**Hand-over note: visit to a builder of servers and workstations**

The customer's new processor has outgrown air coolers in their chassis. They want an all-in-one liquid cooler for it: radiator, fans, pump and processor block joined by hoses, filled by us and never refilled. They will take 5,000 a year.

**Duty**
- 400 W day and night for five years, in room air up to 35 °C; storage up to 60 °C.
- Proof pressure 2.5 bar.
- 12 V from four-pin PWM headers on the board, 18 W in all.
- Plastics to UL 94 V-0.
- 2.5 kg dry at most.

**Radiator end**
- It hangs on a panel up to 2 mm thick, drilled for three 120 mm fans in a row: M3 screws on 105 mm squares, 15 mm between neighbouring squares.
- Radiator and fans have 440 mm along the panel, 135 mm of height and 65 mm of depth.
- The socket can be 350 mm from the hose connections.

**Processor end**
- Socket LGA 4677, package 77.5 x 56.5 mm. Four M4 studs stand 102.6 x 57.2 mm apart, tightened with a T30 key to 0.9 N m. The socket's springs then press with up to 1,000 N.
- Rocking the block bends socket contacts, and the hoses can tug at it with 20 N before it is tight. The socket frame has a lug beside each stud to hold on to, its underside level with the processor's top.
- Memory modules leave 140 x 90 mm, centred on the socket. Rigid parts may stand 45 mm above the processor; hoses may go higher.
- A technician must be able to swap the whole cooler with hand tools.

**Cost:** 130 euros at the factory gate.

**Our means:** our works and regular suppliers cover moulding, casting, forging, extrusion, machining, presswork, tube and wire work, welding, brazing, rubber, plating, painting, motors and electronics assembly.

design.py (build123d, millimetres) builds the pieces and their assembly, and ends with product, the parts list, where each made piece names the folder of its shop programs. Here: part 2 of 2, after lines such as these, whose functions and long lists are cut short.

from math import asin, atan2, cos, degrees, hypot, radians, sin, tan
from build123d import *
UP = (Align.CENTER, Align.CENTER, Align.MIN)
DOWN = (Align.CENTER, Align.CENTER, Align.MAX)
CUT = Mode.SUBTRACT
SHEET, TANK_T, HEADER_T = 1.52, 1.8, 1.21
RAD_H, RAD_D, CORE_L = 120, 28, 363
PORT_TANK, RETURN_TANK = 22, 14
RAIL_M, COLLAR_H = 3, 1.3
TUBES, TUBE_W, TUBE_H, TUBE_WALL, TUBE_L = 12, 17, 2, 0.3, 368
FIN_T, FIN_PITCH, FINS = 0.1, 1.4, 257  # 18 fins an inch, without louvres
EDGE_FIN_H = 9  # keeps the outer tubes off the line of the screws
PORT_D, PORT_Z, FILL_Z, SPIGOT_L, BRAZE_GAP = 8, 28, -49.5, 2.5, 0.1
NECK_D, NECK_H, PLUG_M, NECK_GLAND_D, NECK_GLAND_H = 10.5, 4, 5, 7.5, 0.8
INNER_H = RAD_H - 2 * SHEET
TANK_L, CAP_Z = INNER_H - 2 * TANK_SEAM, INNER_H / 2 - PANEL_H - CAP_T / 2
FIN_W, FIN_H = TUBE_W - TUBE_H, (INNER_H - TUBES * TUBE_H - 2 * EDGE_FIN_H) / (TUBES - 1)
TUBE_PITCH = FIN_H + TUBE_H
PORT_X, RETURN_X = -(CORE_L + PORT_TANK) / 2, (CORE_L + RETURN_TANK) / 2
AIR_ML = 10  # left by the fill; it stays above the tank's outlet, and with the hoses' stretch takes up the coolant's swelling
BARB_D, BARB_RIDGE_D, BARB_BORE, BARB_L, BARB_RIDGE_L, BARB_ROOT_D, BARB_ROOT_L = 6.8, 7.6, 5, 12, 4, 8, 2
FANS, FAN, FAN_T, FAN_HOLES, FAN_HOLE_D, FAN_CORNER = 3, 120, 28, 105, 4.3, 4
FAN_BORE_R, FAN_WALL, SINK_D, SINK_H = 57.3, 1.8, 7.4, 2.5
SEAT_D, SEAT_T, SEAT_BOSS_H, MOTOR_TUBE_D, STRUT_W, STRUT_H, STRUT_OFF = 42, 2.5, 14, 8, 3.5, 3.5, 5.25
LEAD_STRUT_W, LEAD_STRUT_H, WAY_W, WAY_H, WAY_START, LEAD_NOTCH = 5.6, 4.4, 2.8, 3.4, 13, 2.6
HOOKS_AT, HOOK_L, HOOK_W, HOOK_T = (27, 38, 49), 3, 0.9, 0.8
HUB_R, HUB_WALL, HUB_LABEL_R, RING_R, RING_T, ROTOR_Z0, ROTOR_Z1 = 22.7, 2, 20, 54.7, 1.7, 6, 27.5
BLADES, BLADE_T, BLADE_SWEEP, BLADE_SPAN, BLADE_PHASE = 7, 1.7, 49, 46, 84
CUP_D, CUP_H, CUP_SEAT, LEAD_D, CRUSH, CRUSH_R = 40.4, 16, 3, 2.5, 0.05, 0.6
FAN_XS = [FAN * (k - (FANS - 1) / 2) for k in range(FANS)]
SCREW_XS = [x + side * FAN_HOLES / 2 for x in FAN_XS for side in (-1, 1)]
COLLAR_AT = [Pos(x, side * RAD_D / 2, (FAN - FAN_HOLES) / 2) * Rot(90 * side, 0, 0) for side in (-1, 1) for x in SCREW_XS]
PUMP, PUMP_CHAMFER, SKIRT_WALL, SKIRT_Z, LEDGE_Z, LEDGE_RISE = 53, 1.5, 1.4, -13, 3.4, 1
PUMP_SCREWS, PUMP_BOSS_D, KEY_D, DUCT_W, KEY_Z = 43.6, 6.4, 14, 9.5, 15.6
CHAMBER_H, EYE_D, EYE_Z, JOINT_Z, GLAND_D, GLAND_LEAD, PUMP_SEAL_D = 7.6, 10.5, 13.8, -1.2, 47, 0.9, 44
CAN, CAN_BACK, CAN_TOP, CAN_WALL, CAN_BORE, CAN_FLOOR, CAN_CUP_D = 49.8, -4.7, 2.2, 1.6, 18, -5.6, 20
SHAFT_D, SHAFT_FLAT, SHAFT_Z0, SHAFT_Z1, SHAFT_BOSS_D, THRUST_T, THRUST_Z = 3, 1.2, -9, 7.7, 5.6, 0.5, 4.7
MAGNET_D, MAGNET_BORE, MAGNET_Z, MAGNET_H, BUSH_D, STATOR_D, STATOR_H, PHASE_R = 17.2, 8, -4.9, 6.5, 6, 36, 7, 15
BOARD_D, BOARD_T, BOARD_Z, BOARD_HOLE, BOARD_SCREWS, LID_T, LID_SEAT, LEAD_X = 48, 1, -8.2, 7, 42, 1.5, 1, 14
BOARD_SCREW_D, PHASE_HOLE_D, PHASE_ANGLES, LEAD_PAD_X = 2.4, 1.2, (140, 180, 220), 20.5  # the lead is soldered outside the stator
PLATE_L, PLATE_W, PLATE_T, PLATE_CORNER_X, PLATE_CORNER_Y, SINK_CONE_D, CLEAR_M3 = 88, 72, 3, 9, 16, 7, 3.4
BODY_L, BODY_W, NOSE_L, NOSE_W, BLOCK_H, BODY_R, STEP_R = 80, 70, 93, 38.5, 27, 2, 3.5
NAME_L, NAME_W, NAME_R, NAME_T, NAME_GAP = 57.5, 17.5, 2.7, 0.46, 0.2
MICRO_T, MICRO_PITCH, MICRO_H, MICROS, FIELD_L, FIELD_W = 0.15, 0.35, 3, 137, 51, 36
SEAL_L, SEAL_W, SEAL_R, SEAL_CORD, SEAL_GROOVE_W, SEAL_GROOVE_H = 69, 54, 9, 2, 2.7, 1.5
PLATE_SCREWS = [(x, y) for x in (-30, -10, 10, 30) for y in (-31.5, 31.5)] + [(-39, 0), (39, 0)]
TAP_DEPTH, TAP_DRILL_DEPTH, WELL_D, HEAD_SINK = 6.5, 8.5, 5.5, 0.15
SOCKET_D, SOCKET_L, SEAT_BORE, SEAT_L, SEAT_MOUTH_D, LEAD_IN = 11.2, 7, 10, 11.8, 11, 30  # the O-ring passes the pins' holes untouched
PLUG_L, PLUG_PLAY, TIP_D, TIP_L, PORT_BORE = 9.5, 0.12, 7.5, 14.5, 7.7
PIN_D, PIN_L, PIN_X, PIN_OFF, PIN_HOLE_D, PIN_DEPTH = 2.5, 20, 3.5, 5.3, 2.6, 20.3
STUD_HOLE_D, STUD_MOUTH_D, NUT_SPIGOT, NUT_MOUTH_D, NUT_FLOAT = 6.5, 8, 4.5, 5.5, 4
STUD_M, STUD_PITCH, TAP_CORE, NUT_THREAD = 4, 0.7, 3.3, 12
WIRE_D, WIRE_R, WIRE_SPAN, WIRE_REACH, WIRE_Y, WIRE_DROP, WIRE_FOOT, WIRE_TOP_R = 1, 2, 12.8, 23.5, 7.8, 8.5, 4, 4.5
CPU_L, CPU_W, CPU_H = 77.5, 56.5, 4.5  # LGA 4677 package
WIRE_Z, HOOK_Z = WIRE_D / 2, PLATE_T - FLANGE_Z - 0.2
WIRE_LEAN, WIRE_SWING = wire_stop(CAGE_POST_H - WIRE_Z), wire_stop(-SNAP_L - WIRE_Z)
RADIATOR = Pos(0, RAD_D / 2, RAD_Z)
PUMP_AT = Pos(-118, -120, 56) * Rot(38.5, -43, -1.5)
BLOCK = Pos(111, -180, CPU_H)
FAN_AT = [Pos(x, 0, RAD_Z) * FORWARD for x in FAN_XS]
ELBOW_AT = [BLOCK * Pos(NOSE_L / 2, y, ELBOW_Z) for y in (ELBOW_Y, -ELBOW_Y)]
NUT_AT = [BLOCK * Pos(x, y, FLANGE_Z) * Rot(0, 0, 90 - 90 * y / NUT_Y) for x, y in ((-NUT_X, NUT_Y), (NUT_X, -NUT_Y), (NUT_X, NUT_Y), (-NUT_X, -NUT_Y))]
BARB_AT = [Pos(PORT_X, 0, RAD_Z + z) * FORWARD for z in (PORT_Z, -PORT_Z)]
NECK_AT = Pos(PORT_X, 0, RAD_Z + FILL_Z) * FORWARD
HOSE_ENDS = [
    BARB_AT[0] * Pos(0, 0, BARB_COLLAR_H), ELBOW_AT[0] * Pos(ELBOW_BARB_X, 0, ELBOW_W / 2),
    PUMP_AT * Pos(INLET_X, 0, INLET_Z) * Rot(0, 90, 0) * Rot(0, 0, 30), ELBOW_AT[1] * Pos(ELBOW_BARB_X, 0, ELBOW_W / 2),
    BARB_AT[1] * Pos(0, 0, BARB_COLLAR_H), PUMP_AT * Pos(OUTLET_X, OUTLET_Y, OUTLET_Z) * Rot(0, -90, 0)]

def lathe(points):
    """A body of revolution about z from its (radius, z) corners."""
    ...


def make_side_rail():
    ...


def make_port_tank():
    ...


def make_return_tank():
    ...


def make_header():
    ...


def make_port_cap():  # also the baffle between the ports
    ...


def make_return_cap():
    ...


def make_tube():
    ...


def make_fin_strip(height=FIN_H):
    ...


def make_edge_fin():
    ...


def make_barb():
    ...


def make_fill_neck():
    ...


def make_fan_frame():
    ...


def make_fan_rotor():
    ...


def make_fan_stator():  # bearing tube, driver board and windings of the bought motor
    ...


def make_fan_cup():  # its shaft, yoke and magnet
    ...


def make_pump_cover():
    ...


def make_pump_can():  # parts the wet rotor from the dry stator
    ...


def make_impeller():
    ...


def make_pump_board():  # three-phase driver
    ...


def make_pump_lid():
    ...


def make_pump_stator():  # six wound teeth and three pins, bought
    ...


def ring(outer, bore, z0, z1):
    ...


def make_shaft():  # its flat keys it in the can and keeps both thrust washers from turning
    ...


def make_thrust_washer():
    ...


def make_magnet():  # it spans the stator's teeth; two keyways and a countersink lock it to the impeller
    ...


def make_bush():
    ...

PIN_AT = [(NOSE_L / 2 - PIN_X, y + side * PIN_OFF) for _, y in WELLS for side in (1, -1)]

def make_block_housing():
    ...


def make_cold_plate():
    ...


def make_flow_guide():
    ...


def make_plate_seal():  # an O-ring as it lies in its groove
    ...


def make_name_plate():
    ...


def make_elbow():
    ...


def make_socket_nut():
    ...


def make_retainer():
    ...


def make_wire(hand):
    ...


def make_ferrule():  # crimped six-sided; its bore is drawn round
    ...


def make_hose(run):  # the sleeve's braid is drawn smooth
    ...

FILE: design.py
# ---------------------------------------------------------------- standard parts
def pan_screw(d, length, head, height, point=0.3):
    with BuildPart() as screw:
        add(lathe([(0, -length), (max(d / 2 - point, 0.2), -length), (d / 2, point - length), (d / 2, 0), (head / 2, 0), (head / 2, height * 0.45), (head * 0.29, height), (0, height)]))
        with Locations((0, 0, height)), PolarLocations(0, 2, 0, 180):
            Box(head * 0.55, head * 0.12, height * 0.6, align=DOWN, mode=CUT)
    return screw.part


def keyed_screw(outline, top, key):
    with BuildPart() as screw:
        add(lathe(outline))
        with BuildSketch(Plane.XY.offset(top)):
            RegularPolygon(key / 2, 6, major_radius=False)
        extrude(amount=-1.4, mode=CUT)
    return screw.part


def o_ring(bore, cord):
    return Torus((bore + cord) / 2, cord / 2)


def at(place, x=0, y=0, z=0):
    return [round(v, 3) for v in (place * Pos(x, y, z)).position]


def way(place, x=0, y=0, z=1):
    return [round(v, 5) for v in (place * Pos(x, y, z)).position - place.position]


def copies(name, count, first=1):
    return [f"{name}-{k}" for k in range(first, first + count)]


if __name__ == "__main__":
    rail, header, tube, fin_strip, barb = make_side_rail(), make_header(), make_tube(), make_fin_strip(), make_barb()
    port_cap, return_cap, edge_fin, thrust_washer = make_port_cap(), make_return_cap(), make_edge_fin(), make_thrust_washer()
    frame, rotor, fan_stator, fan_cup = make_fan_frame(), make_fan_rotor(), make_fan_stator(), make_fan_cup()
    elbow, nut, retainer, ferrule, left_wire, right_wire = make_elbow(), make_socket_nut(), make_retainer(), make_ferrule(), make_wire(-1), make_wire(1)
    fan_screw, chassis_screw, washer = pan_screw(RAIL_M, 30, 5.6, 2.4), pan_screw(RAIL_M, 5, 5.6, 2.4), ring(7, 3.2, 0, 0.5)
    can_screw, lid_screw = pan_screw(2.9, 13, 5.5, 2.4, 2.3), pan_screw(2.2, 6.5, 4.2, 1.8, 1.7)
    plate_screw = keyed_screw([(0, -8), (1.2, -8), (1.5, -7.7), (1.5, -1.86), (3.36, 0), (0, 0)], 0, 2)
    fill_plug = keyed_screw([(0, -6), (2.1, -6), (2.5, -5.6), (2.5, 0), (4.5, 0), (4.5, 1.2), (4.2, 1.5), (0, 1.5)], 1.5, 3)
    pin, elbow_seal, plug = ring(PIN_D, 0, 0, PIN_L), o_ring(TIP_D, 1.5), Box(10.4, 13, 5.6, align=UP)
    over, outward, inward = Rot(180, 0, 0), Rot(0, -90, 0), Rot(0, 90, 0)
    fan_seats = [fan * Pos(0, 0, FAN_T - SINK_H) * hole for fan in FAN_AT for hole in GridLocations(FAN_HOLES, FAN_HOLES, 2, 2)]
    axles = [place * Pos(0, -WIRE_Y, WIRE_Z) for place in NUT_AT]
    plugs = [Pos(x + STRUT_OFF, 55, 0) for x in FAN_XS] + [Pos(-97, -68, 0)]

    assembly = Compound(children=[
        RADIATOR * Pos(0, 0, -RAD_H / 2) * rail,  # Side rail-1
        RADIATOR * Pos(0, 0, RAD_H / 2) * over * rail,  # Side rail-2
        RADIATOR * Pos(-CORE_L / 2 - PORT_TANK, 0, 0) * inward * make_port_tank(),  # Port tank-1
        RADIATOR * Pos(CORE_L / 2 + RETURN_TANK, 0, 0) * outward * make_return_tank(),  # Return tank-1
        RADIATOR * Pos(-CORE_L / 2, 0, 0) * outward * header,  # Header-1
        RADIATOR * Pos(CORE_L / 2, 0, 0) * inward * header,  # Header-2
        RADIATOR * Pos(PORT_X, 0, 0) * port_cap,  # Baffle-1
        *[RADIATOR * Pos(PORT_X, 0, z) * port_cap for z in (-CAP_Z, CAP_Z)],  # Port cap
        *[RADIATOR * Pos(RETURN_X, 0, z) * Rot(0, 0, 180) * return_cap for z in (-CAP_Z, CAP_Z)],  # Return cap
        *[RADIATOR * Pos(0, 0, TUBE_PITCH * (k - (TUBES - 1) / 2)) * tube for k in range(TUBES)],  # Tube
        *[RADIATOR * Pos(-(FINS - 1) * FIN_PITCH / 2, -FIN_W / 2, TUBE_PITCH * (k - TUBES / 2) - FIN_H / 2) * fin_strip for k in range(1, TUBES)],  # Fin strip
        *[RADIATOR * Pos(-(FINS - 1) * FIN_PITCH / 2, -FIN_W / 2, z) * edge_fin for z in (-INNER_H / 2, INNER_H / 2 - EDGE_FIN_H)],  # Edge fin
        *[place * barb for place in BARB_AT],  # Barb
        NECK_AT * make_fill_neck(),  # Fill neck-1
        NECK_AT * Pos(0, 0, NECK_H - NECK_GLAND_H / 2) * o_ring(PLUG_M, 1),  # Fill seal-1
        NECK_AT * Pos(0, 0, NECK_H) * fill_plug,  # Fill plug-1
        *[place * frame for place in FAN_AT],  # Fan frame
        *[place * Rot(0, 0, BLADE_PHASE) * rotor for place in FAN_AT],  # Fan rotor
        *[place * fan_stator for place in FAN_AT],  # Fan motor
        *[place * fan_cup for place in FAN_AT],  # Fan motor cup
        *[place * washer for place in fan_seats],  # Fan washer
        *[place * Pos(0, 0, 0.5) * fan_screw for place in fan_seats],  # Fan screw
        *[RADIATOR * Pos(x, RAD_D / 2, side * FAN_HOLES / 2) * Rot(-90, 0, 0) * chassis_screw for side in (-1, 1) for x in SCREW_XS],  # Chassis screw
        PUMP_AT * make_pump_cover(),  # Pump cover-1
        PUMP_AT * make_pump_can(),  # Pump can-1
        PUMP_AT * Pos(0, 0, 0.75) * o_ring(PUMP_SEAL_D, 1.5),  # Pump seal-1
        PUMP_AT * make_shaft(),  # Pump shaft-1

        *[PUMP_AT * Pos(0, 0, z) * thrust_washer for z in (CAN_FLOOR, THRUST_Z - THRUST_T)],  # Thrust washer
        PUMP_AT * make_impeller(),  # Impeller-1
        PUMP_AT * make_magnet(),  # Pump magnet-1
        PUMP_AT * make_bush(),  # Pump bush-1
        PUMP_AT * make_pump_stator(),  # Pump stator-1
        PUMP_AT * Pos(0, 0, BOARD_Z + BOARD_T) * over * make_pump_board(),  # Pump board-1
        PUMP_AT * make_pump_lid(),  # Pump lid-1
        PUMP_AT * Pos(LEAD_X, 0, SKIRT_Z) * lathe([(1.2, -3), (2.2, -3), (3.3, 0), (2.5, 0), (2.5, LID_T), (3, LID_T), (2.4, LID_T + 1), (1.2, LID_T + 1)]),  # Lead grommet-1
        *[PUMP_AT * Pos(0, 0, CAN_BACK) * hole * over * can_screw for hole in GridLocations(PUMP_SCREWS, PUMP_SCREWS, 2, 2)],  # Can screw
        *[PUMP_AT * Pos(0, 0, BOARD_Z - LID_SEAT) * hole * over * lid_screw for hole in GridLocations(0, BOARD_SCREWS, 1, 2)],  # Lid screw
        BLOCK * make_block_housing(),  # Block housing-1
        BLOCK * make_cold_plate(),  # Cold plate-1
        BLOCK * Pos(0, 0, PLATE_T + MICRO_H) * make_flow_guide(),  # Flow guide-1
        BLOCK * Pos(0, 0, PLATE_T + SEAL_GROOVE_H / 2) * make_plate_seal(),  # Plate seal-1
        *[BLOCK * Pos(x, y, HEAD_SINK) * over * plate_screw for x, y in PLATE_SCREWS],  # Plate screw
        BLOCK * Pos(0, 0, BLOCK_H - NAME_T) * make_name_plate(),  # Name plate-1
        *[place * elbow for place in ELBOW_AT],  # Elbow
        *[place * outward * Pos(0, 0, (PLUG_L + SEAT_L) / 2) * elbow_seal for place in ELBOW_AT],  # Elbow seal
        *[BLOCK * Pos(x, y, PLATE_T) * pin for x, y in PIN_AT],  # Elbow pin
        *[place * nut for place in NUT_AT],  # Socket nut
        *[place * retainer for place in NUT_AT],  # Retainer
        *[place * left_wire for place in axles[:2]],  # Left wire
        *[place * right_wire for place in axles[2:]],  # Right wire
        make_hose(0),  # Long hose-1
        make_hose(1),  # Pump hose-1
        make_hose(2),  # Short hose-1
        *[place * ferrule for place in HOSE_ENDS],  # Ferrule
        *[place * plug for place in plugs],  # Plug
        BLOCK * Box(CPU_L, CPU_W, CPU_H, align=DOWN),  # Processor-1
    ])

    def made(folder, material, finish, **more):
        return {"folder": folder, "material": material, "finish": finish, **more}

    def bought(name, material, finish, grams, **more):
        return {"bought": name, "material": material, "finish": finish, "grams": grams, **more}

    def tapped(places, length, d=3, pitch=0.5):
        return [{"male": False, "d": d, "pitch": pitch, "from": at(p), "to": at(p, z=length)} for p in places]

    def put(names, place=Pos(), axis=(0, 0, 1), travel=40):
        return {"put": [names] if isinstance(names, str) else names, "from": way(place, *axis), "travel": travel}

    CLAD, PPS, PBT = "aluminium 3003 brazing sheet", "PPS-GF40", "PBT-GF30 V0"
    PAINT, BLACK, GREY, DARK = "#55555a paint", "#19191b anodised aluminium", "#69696e plastic", "#2c2c2f plastic"
    HOSE, MOTOR = "EPDM hose 6 x 11.5 with braided sleeve, bursts over 12 bar", "fan motor 12 V 3.6 W 3000 rpm, two ball bearings, PWM driver, for fan 120 x 28 99.5 CFM 52 Pa"
    BACK, FRONT, LEFT, RIGHT, ABOVE, BELOW = (0, 1, 0), (0, -1, 0), (-1, 0, 0), (1, 0, 0), (0, 0, 1), (0, 0, -1)
    tubes, fins, wires = copies("Tube", TUBES), ["Edge fin-1", *copies("Fin strip", TUBES - 1), "Edge fin-2"], copies("Left wire", 2) + copies("Right wire", 2)
    hoses = [name for name in ("Long hose-1", "Pump hose-1", "Short hose-1") for _ in range(2)]
    spigots = ["Barb-1", "Elbow-1", "Pump cover-1", "Elbow-2", "Barb-2", "Pump cover-1"]
    fans, corners, turns = range(1, FANS + 1), range(1, 5), 4
    lead_run = ((WAY_START + HOOK_L / 2, ROTOR_Z0, BELOW), (WAY_START + 2 * HOOK_L, WAY_H - LEAD_D / 2, FRONT), (HOOKS_AT[-1] + HOOK_L, WAY_H - LEAD_D / 2, FRONT), (FAN / 2 - 1, LEAD_D / 2, FRONT), (FAN / 2 + 2.5, -4, BELOW))
    layers = ["Side rail-1", *tubes, "Side rail-2"]
    port_plates, return_plates = copies("Port cap", 2) + ["Baffle-1"], copies("Return cap", 2)

    product = {
        "name": "360 mm all-in-one liquid cooler for server CPU socket LGA 4677",
        "yearly": 5000,
        "pieces": {
            "Side rail": made("side_rail", CLAD, PAINT, threads=tapped(COLLAR_AT, SHEET + COLLAR_H)),
            "Port tank": made("port_tank", CLAD, PAINT),
            "Return tank": made("return_tank", CLAD, PAINT),
            "Header": made("header", CLAD, PAINT),
            "Baffle": made("port_cap", CLAD, "aluminium"),
            "Port cap": made("port_cap", CLAD, "aluminium"),
            "Return cap": made("return_cap", CLAD, "aluminium"),
            "Tube": made("tube", CLAD, "#1c1c1e paint"),
            "Fin strip": made("fin_strip", "aluminium 3003-H14", "#1c1c1e paint"),  # bare foil, of which the spray blackens only the edges
            "Edge fin": made("edge_fin", "aluminium 3003-H14", "#1c1c1e paint"),
            "Barb": made("barb", "aluminium 6063-T6", PAINT),
            "Fill neck": made("fill_neck", "aluminium 6063-T6", PAINT, threads=tapped([Pos(0, 0, -SPIGOT_L)], SPIGOT_L + NECK_H - NECK_GLAND_H, PLUG_M, 0.8)),
            "Fill seal": {"bought": "ORING 5x1", "material": "rubber EPDM"},
            "Fill plug": bought("ultra-low-head socket screw M5 x 6, head 9 x 1.5, stainless", "stainless steel 304", "dark grey paint", 1.5, threads=[{"male": True, "d": PLUG_M, "pitch": 0.8, "from": [0, 0, 0], "to": [0, 0, -6]}]),
            "Fan frame": made("fan_frame", PBT, "#3a3a3d plastic"),
            "Fan rotor": made("fan_rotor", PBT, DARK),
            "Fan motor": bought(MOTOR, "steel", "black plastic", 40),
            "Fan motor cup": bought(MOTOR, "steel", "zinc steel", 32),
            "Fan washer": {"bought": "ISO7089 M3", "finish": "chrome"},
            "Fan screw": {"bought": "ISO7045 M3x30", "finish": "blackened steel"},  # set at 0.3 N m with thread lock; the plate screws are locked too
            "Chassis screw": {"bought": "ISO7045 M3x5", "finish": "blackened steel"},  # shipped in the rear collars, for a panel to 2 thick
            "Pump cover": made("pump_cover", PPS, GREY),
            "Pump can": made("pump_can", PPS, DARK),
            "Pump seal": {"bought": f"ORING {PUMP_SEAL_D}x1.5", "material": "rubber EPDM"},
            "Pump shaft": bought("ground ceramic shaft 3 x 16.7 with a flat", "ceramic", "white", 0.4),
            "Thrust washer": bought("ceramic thrust washer 3.1 x 5.6 x 0.5, D bore", "ceramic", "white", 0.03),
            "Impeller": made("impeller", PPS, DARK),
            "Pump magnet": bought(f"four-pole polar-oriented sintered ferrite rotor magnet {MAGNET_D} x {MAGNET_BORE} x {MAGNET_H}, keyed", "ferrite", "dark grey", 5.6),  # two speed pulses a turn, as the header counts
            "Pump bush": bought("ceramic bush 3 x 6 x 8.9", "ceramic", "white", 0.7),
            "Pump stator": bought("three-phase six-tooth pump motor stator 12 V 4.2 W 3100 rpm, 2.2 l/min 0.245 bar", "steel", "copper", 29),
            "Pump board": made("pump_board", "FR4", "green"),
            "Pump lid": made("pump_lid", PPS, GREY),
            "Lead grommet": bought("strain relief grommet for 2.5 mm lead, 5 mm hole", "rubber EPDM", "black rubber", 0.2),
            "Can screw": {"bought": "TAPPING 2.9x13"},
            "Lid screw": {"bought": "TAPPING 2.2x6.5"},
            "Block housing": made("block_housing", "aluminium 6061-T6", "#58585d anodised aluminium", threads=tapped([Pos(x, y, PLATE_T) for x, y in PLATE_SCREWS], TAP_DEPTH)),
            "Cold plate": made("cold_plate", "copper", "nickel"),  # nickel, the housing's anodising and the inhibited coolant keep copper and aluminium apart
            "Flow guide": made("flow_guide", "rubber EPDM", "black rubber"),
            "Plate seal": bought("O-ring 71 x 2 EPDM", "rubber EPDM", "black rubber", 0.8),
            "Plate screw": {"bought": "ISO10642 M3x8", "material": "stainless steel 304"},
            "Name plate": made("name_plate", "aluminium 5052-H32", "aluminium"),
            "Elbow": made("elbow", PPS, "#505055 plastic"),
            "Elbow seal": {"bought": "ORING 7.5x1.5", "material": "rubber EPDM"},
            "Elbow pin": {"bought": "ISO2338 2.5x20", "material": "stainless steel 304"},
            "Socket nut": made("socket_nut", "PPSU", "#cfc4ac plastic"),
            "Retainer": made("retainer", "PA6 V0", "black plastic"),
            "Left wire": made("left_wire", "stainless spring steel 301", "chrome", flexible=True),
            "Right wire": made("right_wire", "stainless spring steel 301", "chrome", flexible=True),
            **{name: bought(HOSE, "rubber EPDM", "#1b1b1d fabric", grams, flexible=True) for name, grams in (("Long hose", 45), ("Pump hose", 34), ("Short hose", 11))},
            "Ferrule": made("ferrule", "aluminium 3003-H14", BLACK, set=True),
            "Plug": bought("four-pin PWM fan plug 2.54 mm, 12 V", "PA6", "black plastic", 0.8),
            "Processor": bought("LGA 4677 processor chip 400 W", "copper", "nickel", 110, prop=True)},
        "bodies": {
            "loop": [],  # the hoses bend and the elbows swivel on their seals, so block and pump move against the radiator
            **{f"fan {k}": [f"Fan rotor-{k}", f"Fan motor cup-{k}"] for k in fans},
            "impeller": ["Impeller-1", "Pump magnet-1", "Pump bush-1"],
            **{f"nut {k}": [f"Socket nut-{k}"] for k in corners},
            **{f"wire {k}": [wires[k - 1]] for k in corners}},
        "joins": [
            *[[name, end, "braze"] for name in tubes for end in copies("Header", 2)],
            *[[name, layer, "braze"] for k, name in enumerate(fins) for layer in layers[k:k + 2]],
            *[[f"{name}-{k}", f"Side rail-{k}", "braze"] for name in ("Port cap", "Return cap") for k in (1, 2)],
            *[[name, "Header-1", "braze"] for name in ("Port tank-1", *port_plates)],
            *[[name, "Header-2", "braze"] for name in ("Return tank-1", *return_plates)],
            *[[name, "Port tank-1", "braze"] for name in (*port_plates, "Barb-1", "Barb-2", "Fill neck-1")],
            *[[name, "Return tank-1", "braze"] for name in return_plates],
            *[[f"Fan motor-{k}", f"Fan frame-{k}", "glue"] for k in fans],
            *[[f"Fan motor cup-{k}", f"Fan rotor-{k}", "glue"] for k in fans],
            ["Pump can-1", "Pump shaft-1", "overmould"], ["Pump stator-1", "Pump can-1", "glue"], ["Pump stator-1", "Pump board-1", "solder"],
            ["Impeller-1", "Pump magnet-1", "overmould"], ["Impeller-1", "Pump bush-1", "overmould"], ["Lead grommet-1", "Pump lid-1", "snap"],
            ["Name plate-1", "Block housing-1", "glue"],
            ["Cold plate-1", "Processor-1", "rests"],  # the socket's springs press it on through a film of paste
            *[[name, "Block housing-1", "snap"] for name in copies("Retainer", 4)],
            *[[name, other, "crimp"] for name, *others in zip(hoses, spigots, copies("Ferrule", 6)) for other in others]],
        "joints": [
            *[{"name": f"fan {k}", "type": "hinge", "on": "loop", "moves": f"fan {k}", "at": at(FAN_AT[k - 1], z=FAN_T / 2), "axis": FRONT} for k in fans],
            {"name": "pump", "type": "hinge", "on": "loop", "moves": "impeller", "at": at(PUMP_AT), "axis": way(PUMP_AT)},
            *[{"name": f"nut {k}", "type": "turn-slide", "on": "loop", "moves": f"nut {k}", "at": at(NUT_AT[k - 1]), "axis": BELOW, "range": {"slide": [-NUT_FLOAT, 0]}} for k in corners],  # they ride up on the socket's studs and screw down on them
            *[{"name": f"wire {k}", "type": "hinge", "on": "loop", "moves": f"wire {k}", "at": at(axles[k - 1]), "axis": way(axles[k - 1], *RIGHT), "range": [0, WIRE_SWING], "holds_by": [wires[k - 1], f"Retainer-{k}"]} for k in corners]],
        "stops": [
            *[{"joint": f"wire {k}", "at": angle, "between": [wires[k - 1], f"Retainer-{k}"]} for k in corners for angle in (0, WIRE_SWING)],
            *[{"joint": f"nut {k}.slide", "at": z, "between": [f"Socket nut-{k}", stop]} for k in corners for z, stop in ((0, "Block housing-1"), (-NUT_FLOAT, f"Retainer-{k}"))]],
        "bends": [[wires[k - 1], f"Retainer-{k}"] for k in corners],
        "cables": [  # four-core leads (ground, 12 V, speed, PWM); 400 long but drawn short
            *[{"d": LEAD_D, "finish": "black rubber", "through": [*[["loop", at(place, STRUT_OFF, -y, z), way(place, *heading)] for y, z, heading in lead_run], ["loop", at(end, 0, -6.5, 2.8), BACK]]} for place, end in zip(FAN_AT, plugs)],
            {"d": LEAD_D, "finish": "black rubber", "through": [["loop", at(PUMP_AT, LEAD_PAD_X, 0, BOARD_Z - LEAD_D / 2), way(PUMP_AT, *LEFT)], ["loop", at(PUMP_AT, LEAD_X, 0, SKIRT_Z + LID_T), way(PUMP_AT, *BELOW)], ["loop", at(PUMP_AT, LEAD_X, 0, SKIRT_Z - 4), way(PUMP_AT, *BELOW)], ["loop", at(plugs[-1], 0, -6.5, 2.8), BACK]]}],
        "order": [
            {"group": "radiator", "steps": [
                {"put": ["Header-1"]}, put(tubes, axis=RIGHT), put(fins, axis=FRONT),  # tubes and fins are stacked in turn in a fixture and squeezed to pitch
                put("Header-2", axis=RIGHT), put(port_plates, axis=LEFT), put(return_plates, axis=RIGHT),
                put("Port tank-1", axis=LEFT), put("Return tank-1", axis=RIGHT), put("Side rail-1", axis=BELOW), put("Side rail-2"),
                put(["Barb-1", "Barb-2", "Fill neck-1"], axis=FRONT)]},
            {"group": "block", "steps": [
                {"put": ["Block housing-1"]}, put("Name plate-1"),
                *[step for k in corners for step in (
                    {"group": f"corner {k}", "steps": [{"put": [f"Retainer-{k}"]}, {"put": [wires[k - 1]], "turn": {"at": at(axles[k - 1]), "axis": way(axles[k - 1], *RIGHT), "angle": WIRE_LEAN}, "path": [[0, 0, -1.5], way(NUT_AT[k - 1], 0, -40, 0)]}, put(f"Socket nut-{k}", axis=BELOW)]},
                    put(f"@corner {k}"))]]},
            {"group": "pump", "steps": [
                {"group": "rotor", "steps": [{"put": ["Pump magnet-1", "Pump bush-1"]}, put("Impeller-1", PUMP_AT)]},
                {"put": ["Pump shaft-1"]}, put("Pump can-1", PUMP_AT, BELOW), *[put(name, PUMP_AT) for name in ("Pump seal-1", "Thrust washer-1", "@rotor", "Thrust washer-2", "Pump cover-1")],
                *[put(names, PUMP_AT, BELOW) for names in (copies("Can screw", 4), "Pump stator-1", "Pump board-1", "Pump lid-1", "Lead grommet-1", copies("Lid screw", 2))]]},
            *[{"group": f"fan unit {k}", "steps": [{"put": [f"Fan frame-{k}"]}, put([f"Fan motor-{k}", f"Fan motor cup-{k}"], axis=FRONT), put(f"Fan rotor-{k}", axis=FRONT)]} for k in fans],
            {"group": "long line", "steps": [  # each elbow is crimped on its hose alone, with room for the die all round
                {"put": ["Long hose-1"]}, *[put(f"Ferrule-{k}", HOSE_ENDS[k - 1], BELOW, 20) for k in (1, 2)], put("Elbow-1", axis=BELOW), put("Elbow seal-1", axis=LEFT)]},
            {"group": "pump line", "steps": [
                {"put": ["Pump hose-1"]}, *[put(f"Ferrule-{k}", HOSE_ENDS[k - 1], BELOW, 20) for k in (3, 4)], put("Elbow-2", axis=BELOW), put("Elbow seal-2", axis=LEFT), put("@pump", HOSE_ENDS[2], BELOW),
                {"group": "short line", "steps": [{"put": ["Short hose-1"]}, *[put(f"Ferrule-{k}", HOSE_ENDS[k - 1], BELOW, 20) for k in (5, 6)]]}, put("@short line", HOSE_ENDS[5], travel=20)]},
            {"put": ["@radiator"]}, put("@long line", axis=FRONT, travel=20), put("@pump line", axis=FRONT, travel=20),  # crimped on the radiator before the fans are there
            put("@block", axis=LEFT), put(copies("Elbow pin", len(PIN_AT)), axis=BELOW), put(["Plate seal-1", "Flow guide-1"], axis=BELOW),
            put("Cold plate-1", axis=BELOW), put(copies("Plate screw", len(PLATE_SCREWS)), axis=BELOW),
            put("Fill seal-1", axis=FRONT, travel=10), put("Fill plug-1", axis=FRONT, travel=10),  # after a fill by weight, AIR_ML short of full, with inhibited glycol, which is not listed
            *[put(f"@fan unit {k}", travel=FAN + 10) for k in fans], put(copies("Fan washer", 4 * FANS), axis=FRONT, travel=10), put(copies("Fan screw", 4 * FANS), axis=FRONT, travel=32),
            put(copies("Chassis screw", 4 * FANS), axis=BACK, travel=10),
            put(copies("Plug", 4), travel=8), put("Processor-1", axis=BELOW)],  # plugs come crimped on their leads, and the user fits the processor
        "show": [
            {"move": {f"nut {k}.{move}": -turns * step for k in corners for move, step in (("turn", 360), ("slide", STUD_PITCH))}, "seconds": 0.8},
            {"move": {f"wire {k}": WIRE_SWING for k in corners}, "seconds": 0.5},
            {"move": {f"wire {k}": 0 for k in corners}, "seconds": 0.5},
            {"move": {f"nut {k}.{move}": 0 for k in corners for move in ("turn", "slide")}, "seconds": 0.8},
            {"move": {"pump": 1488, **{f"fan {k}": 1440 for k in fans}}, "seconds": 3.6, "steady": True}],
        "stands": False,
        "mounted": ["Side rail-1", "Side rail-2"],
        "part_of": "server or workstation",
        "spec": {
            "volts": 12, "watts": 15, "rpm": 3000,
            "mates": [["Fan frame-1", "fan 120"], ["Side rail-1", "holes 105"], ["Socket nut-1", f"M{STUD_M}"]],
            "swap": {"pull": [0, 0, 1], "grip": "Block housing-1", "release": "wire 1", "tools": True, "undo": copies("Socket nut", 4)},  # all four wires are released, and the radiator leaves with the block
            "air": {"in": FRONT, "watts": 400, "rise": 10},
            "loop": {"of": "PG25", "lpm": 1, "bar": 1, "drop_bar": 0.15, "air_ml": AIR_ML},
            "flows": [{"of": "PG25", "bar": 1, "lpm": 1, "bore": 4, "in": at(HOSE_ENDS[a], z=BARB_L - 1), "out": at(HOSE_ENDS[b], z=BARB_L - 1)} for a, b in ((4, 0), (1, 3), (2, 5))]}}
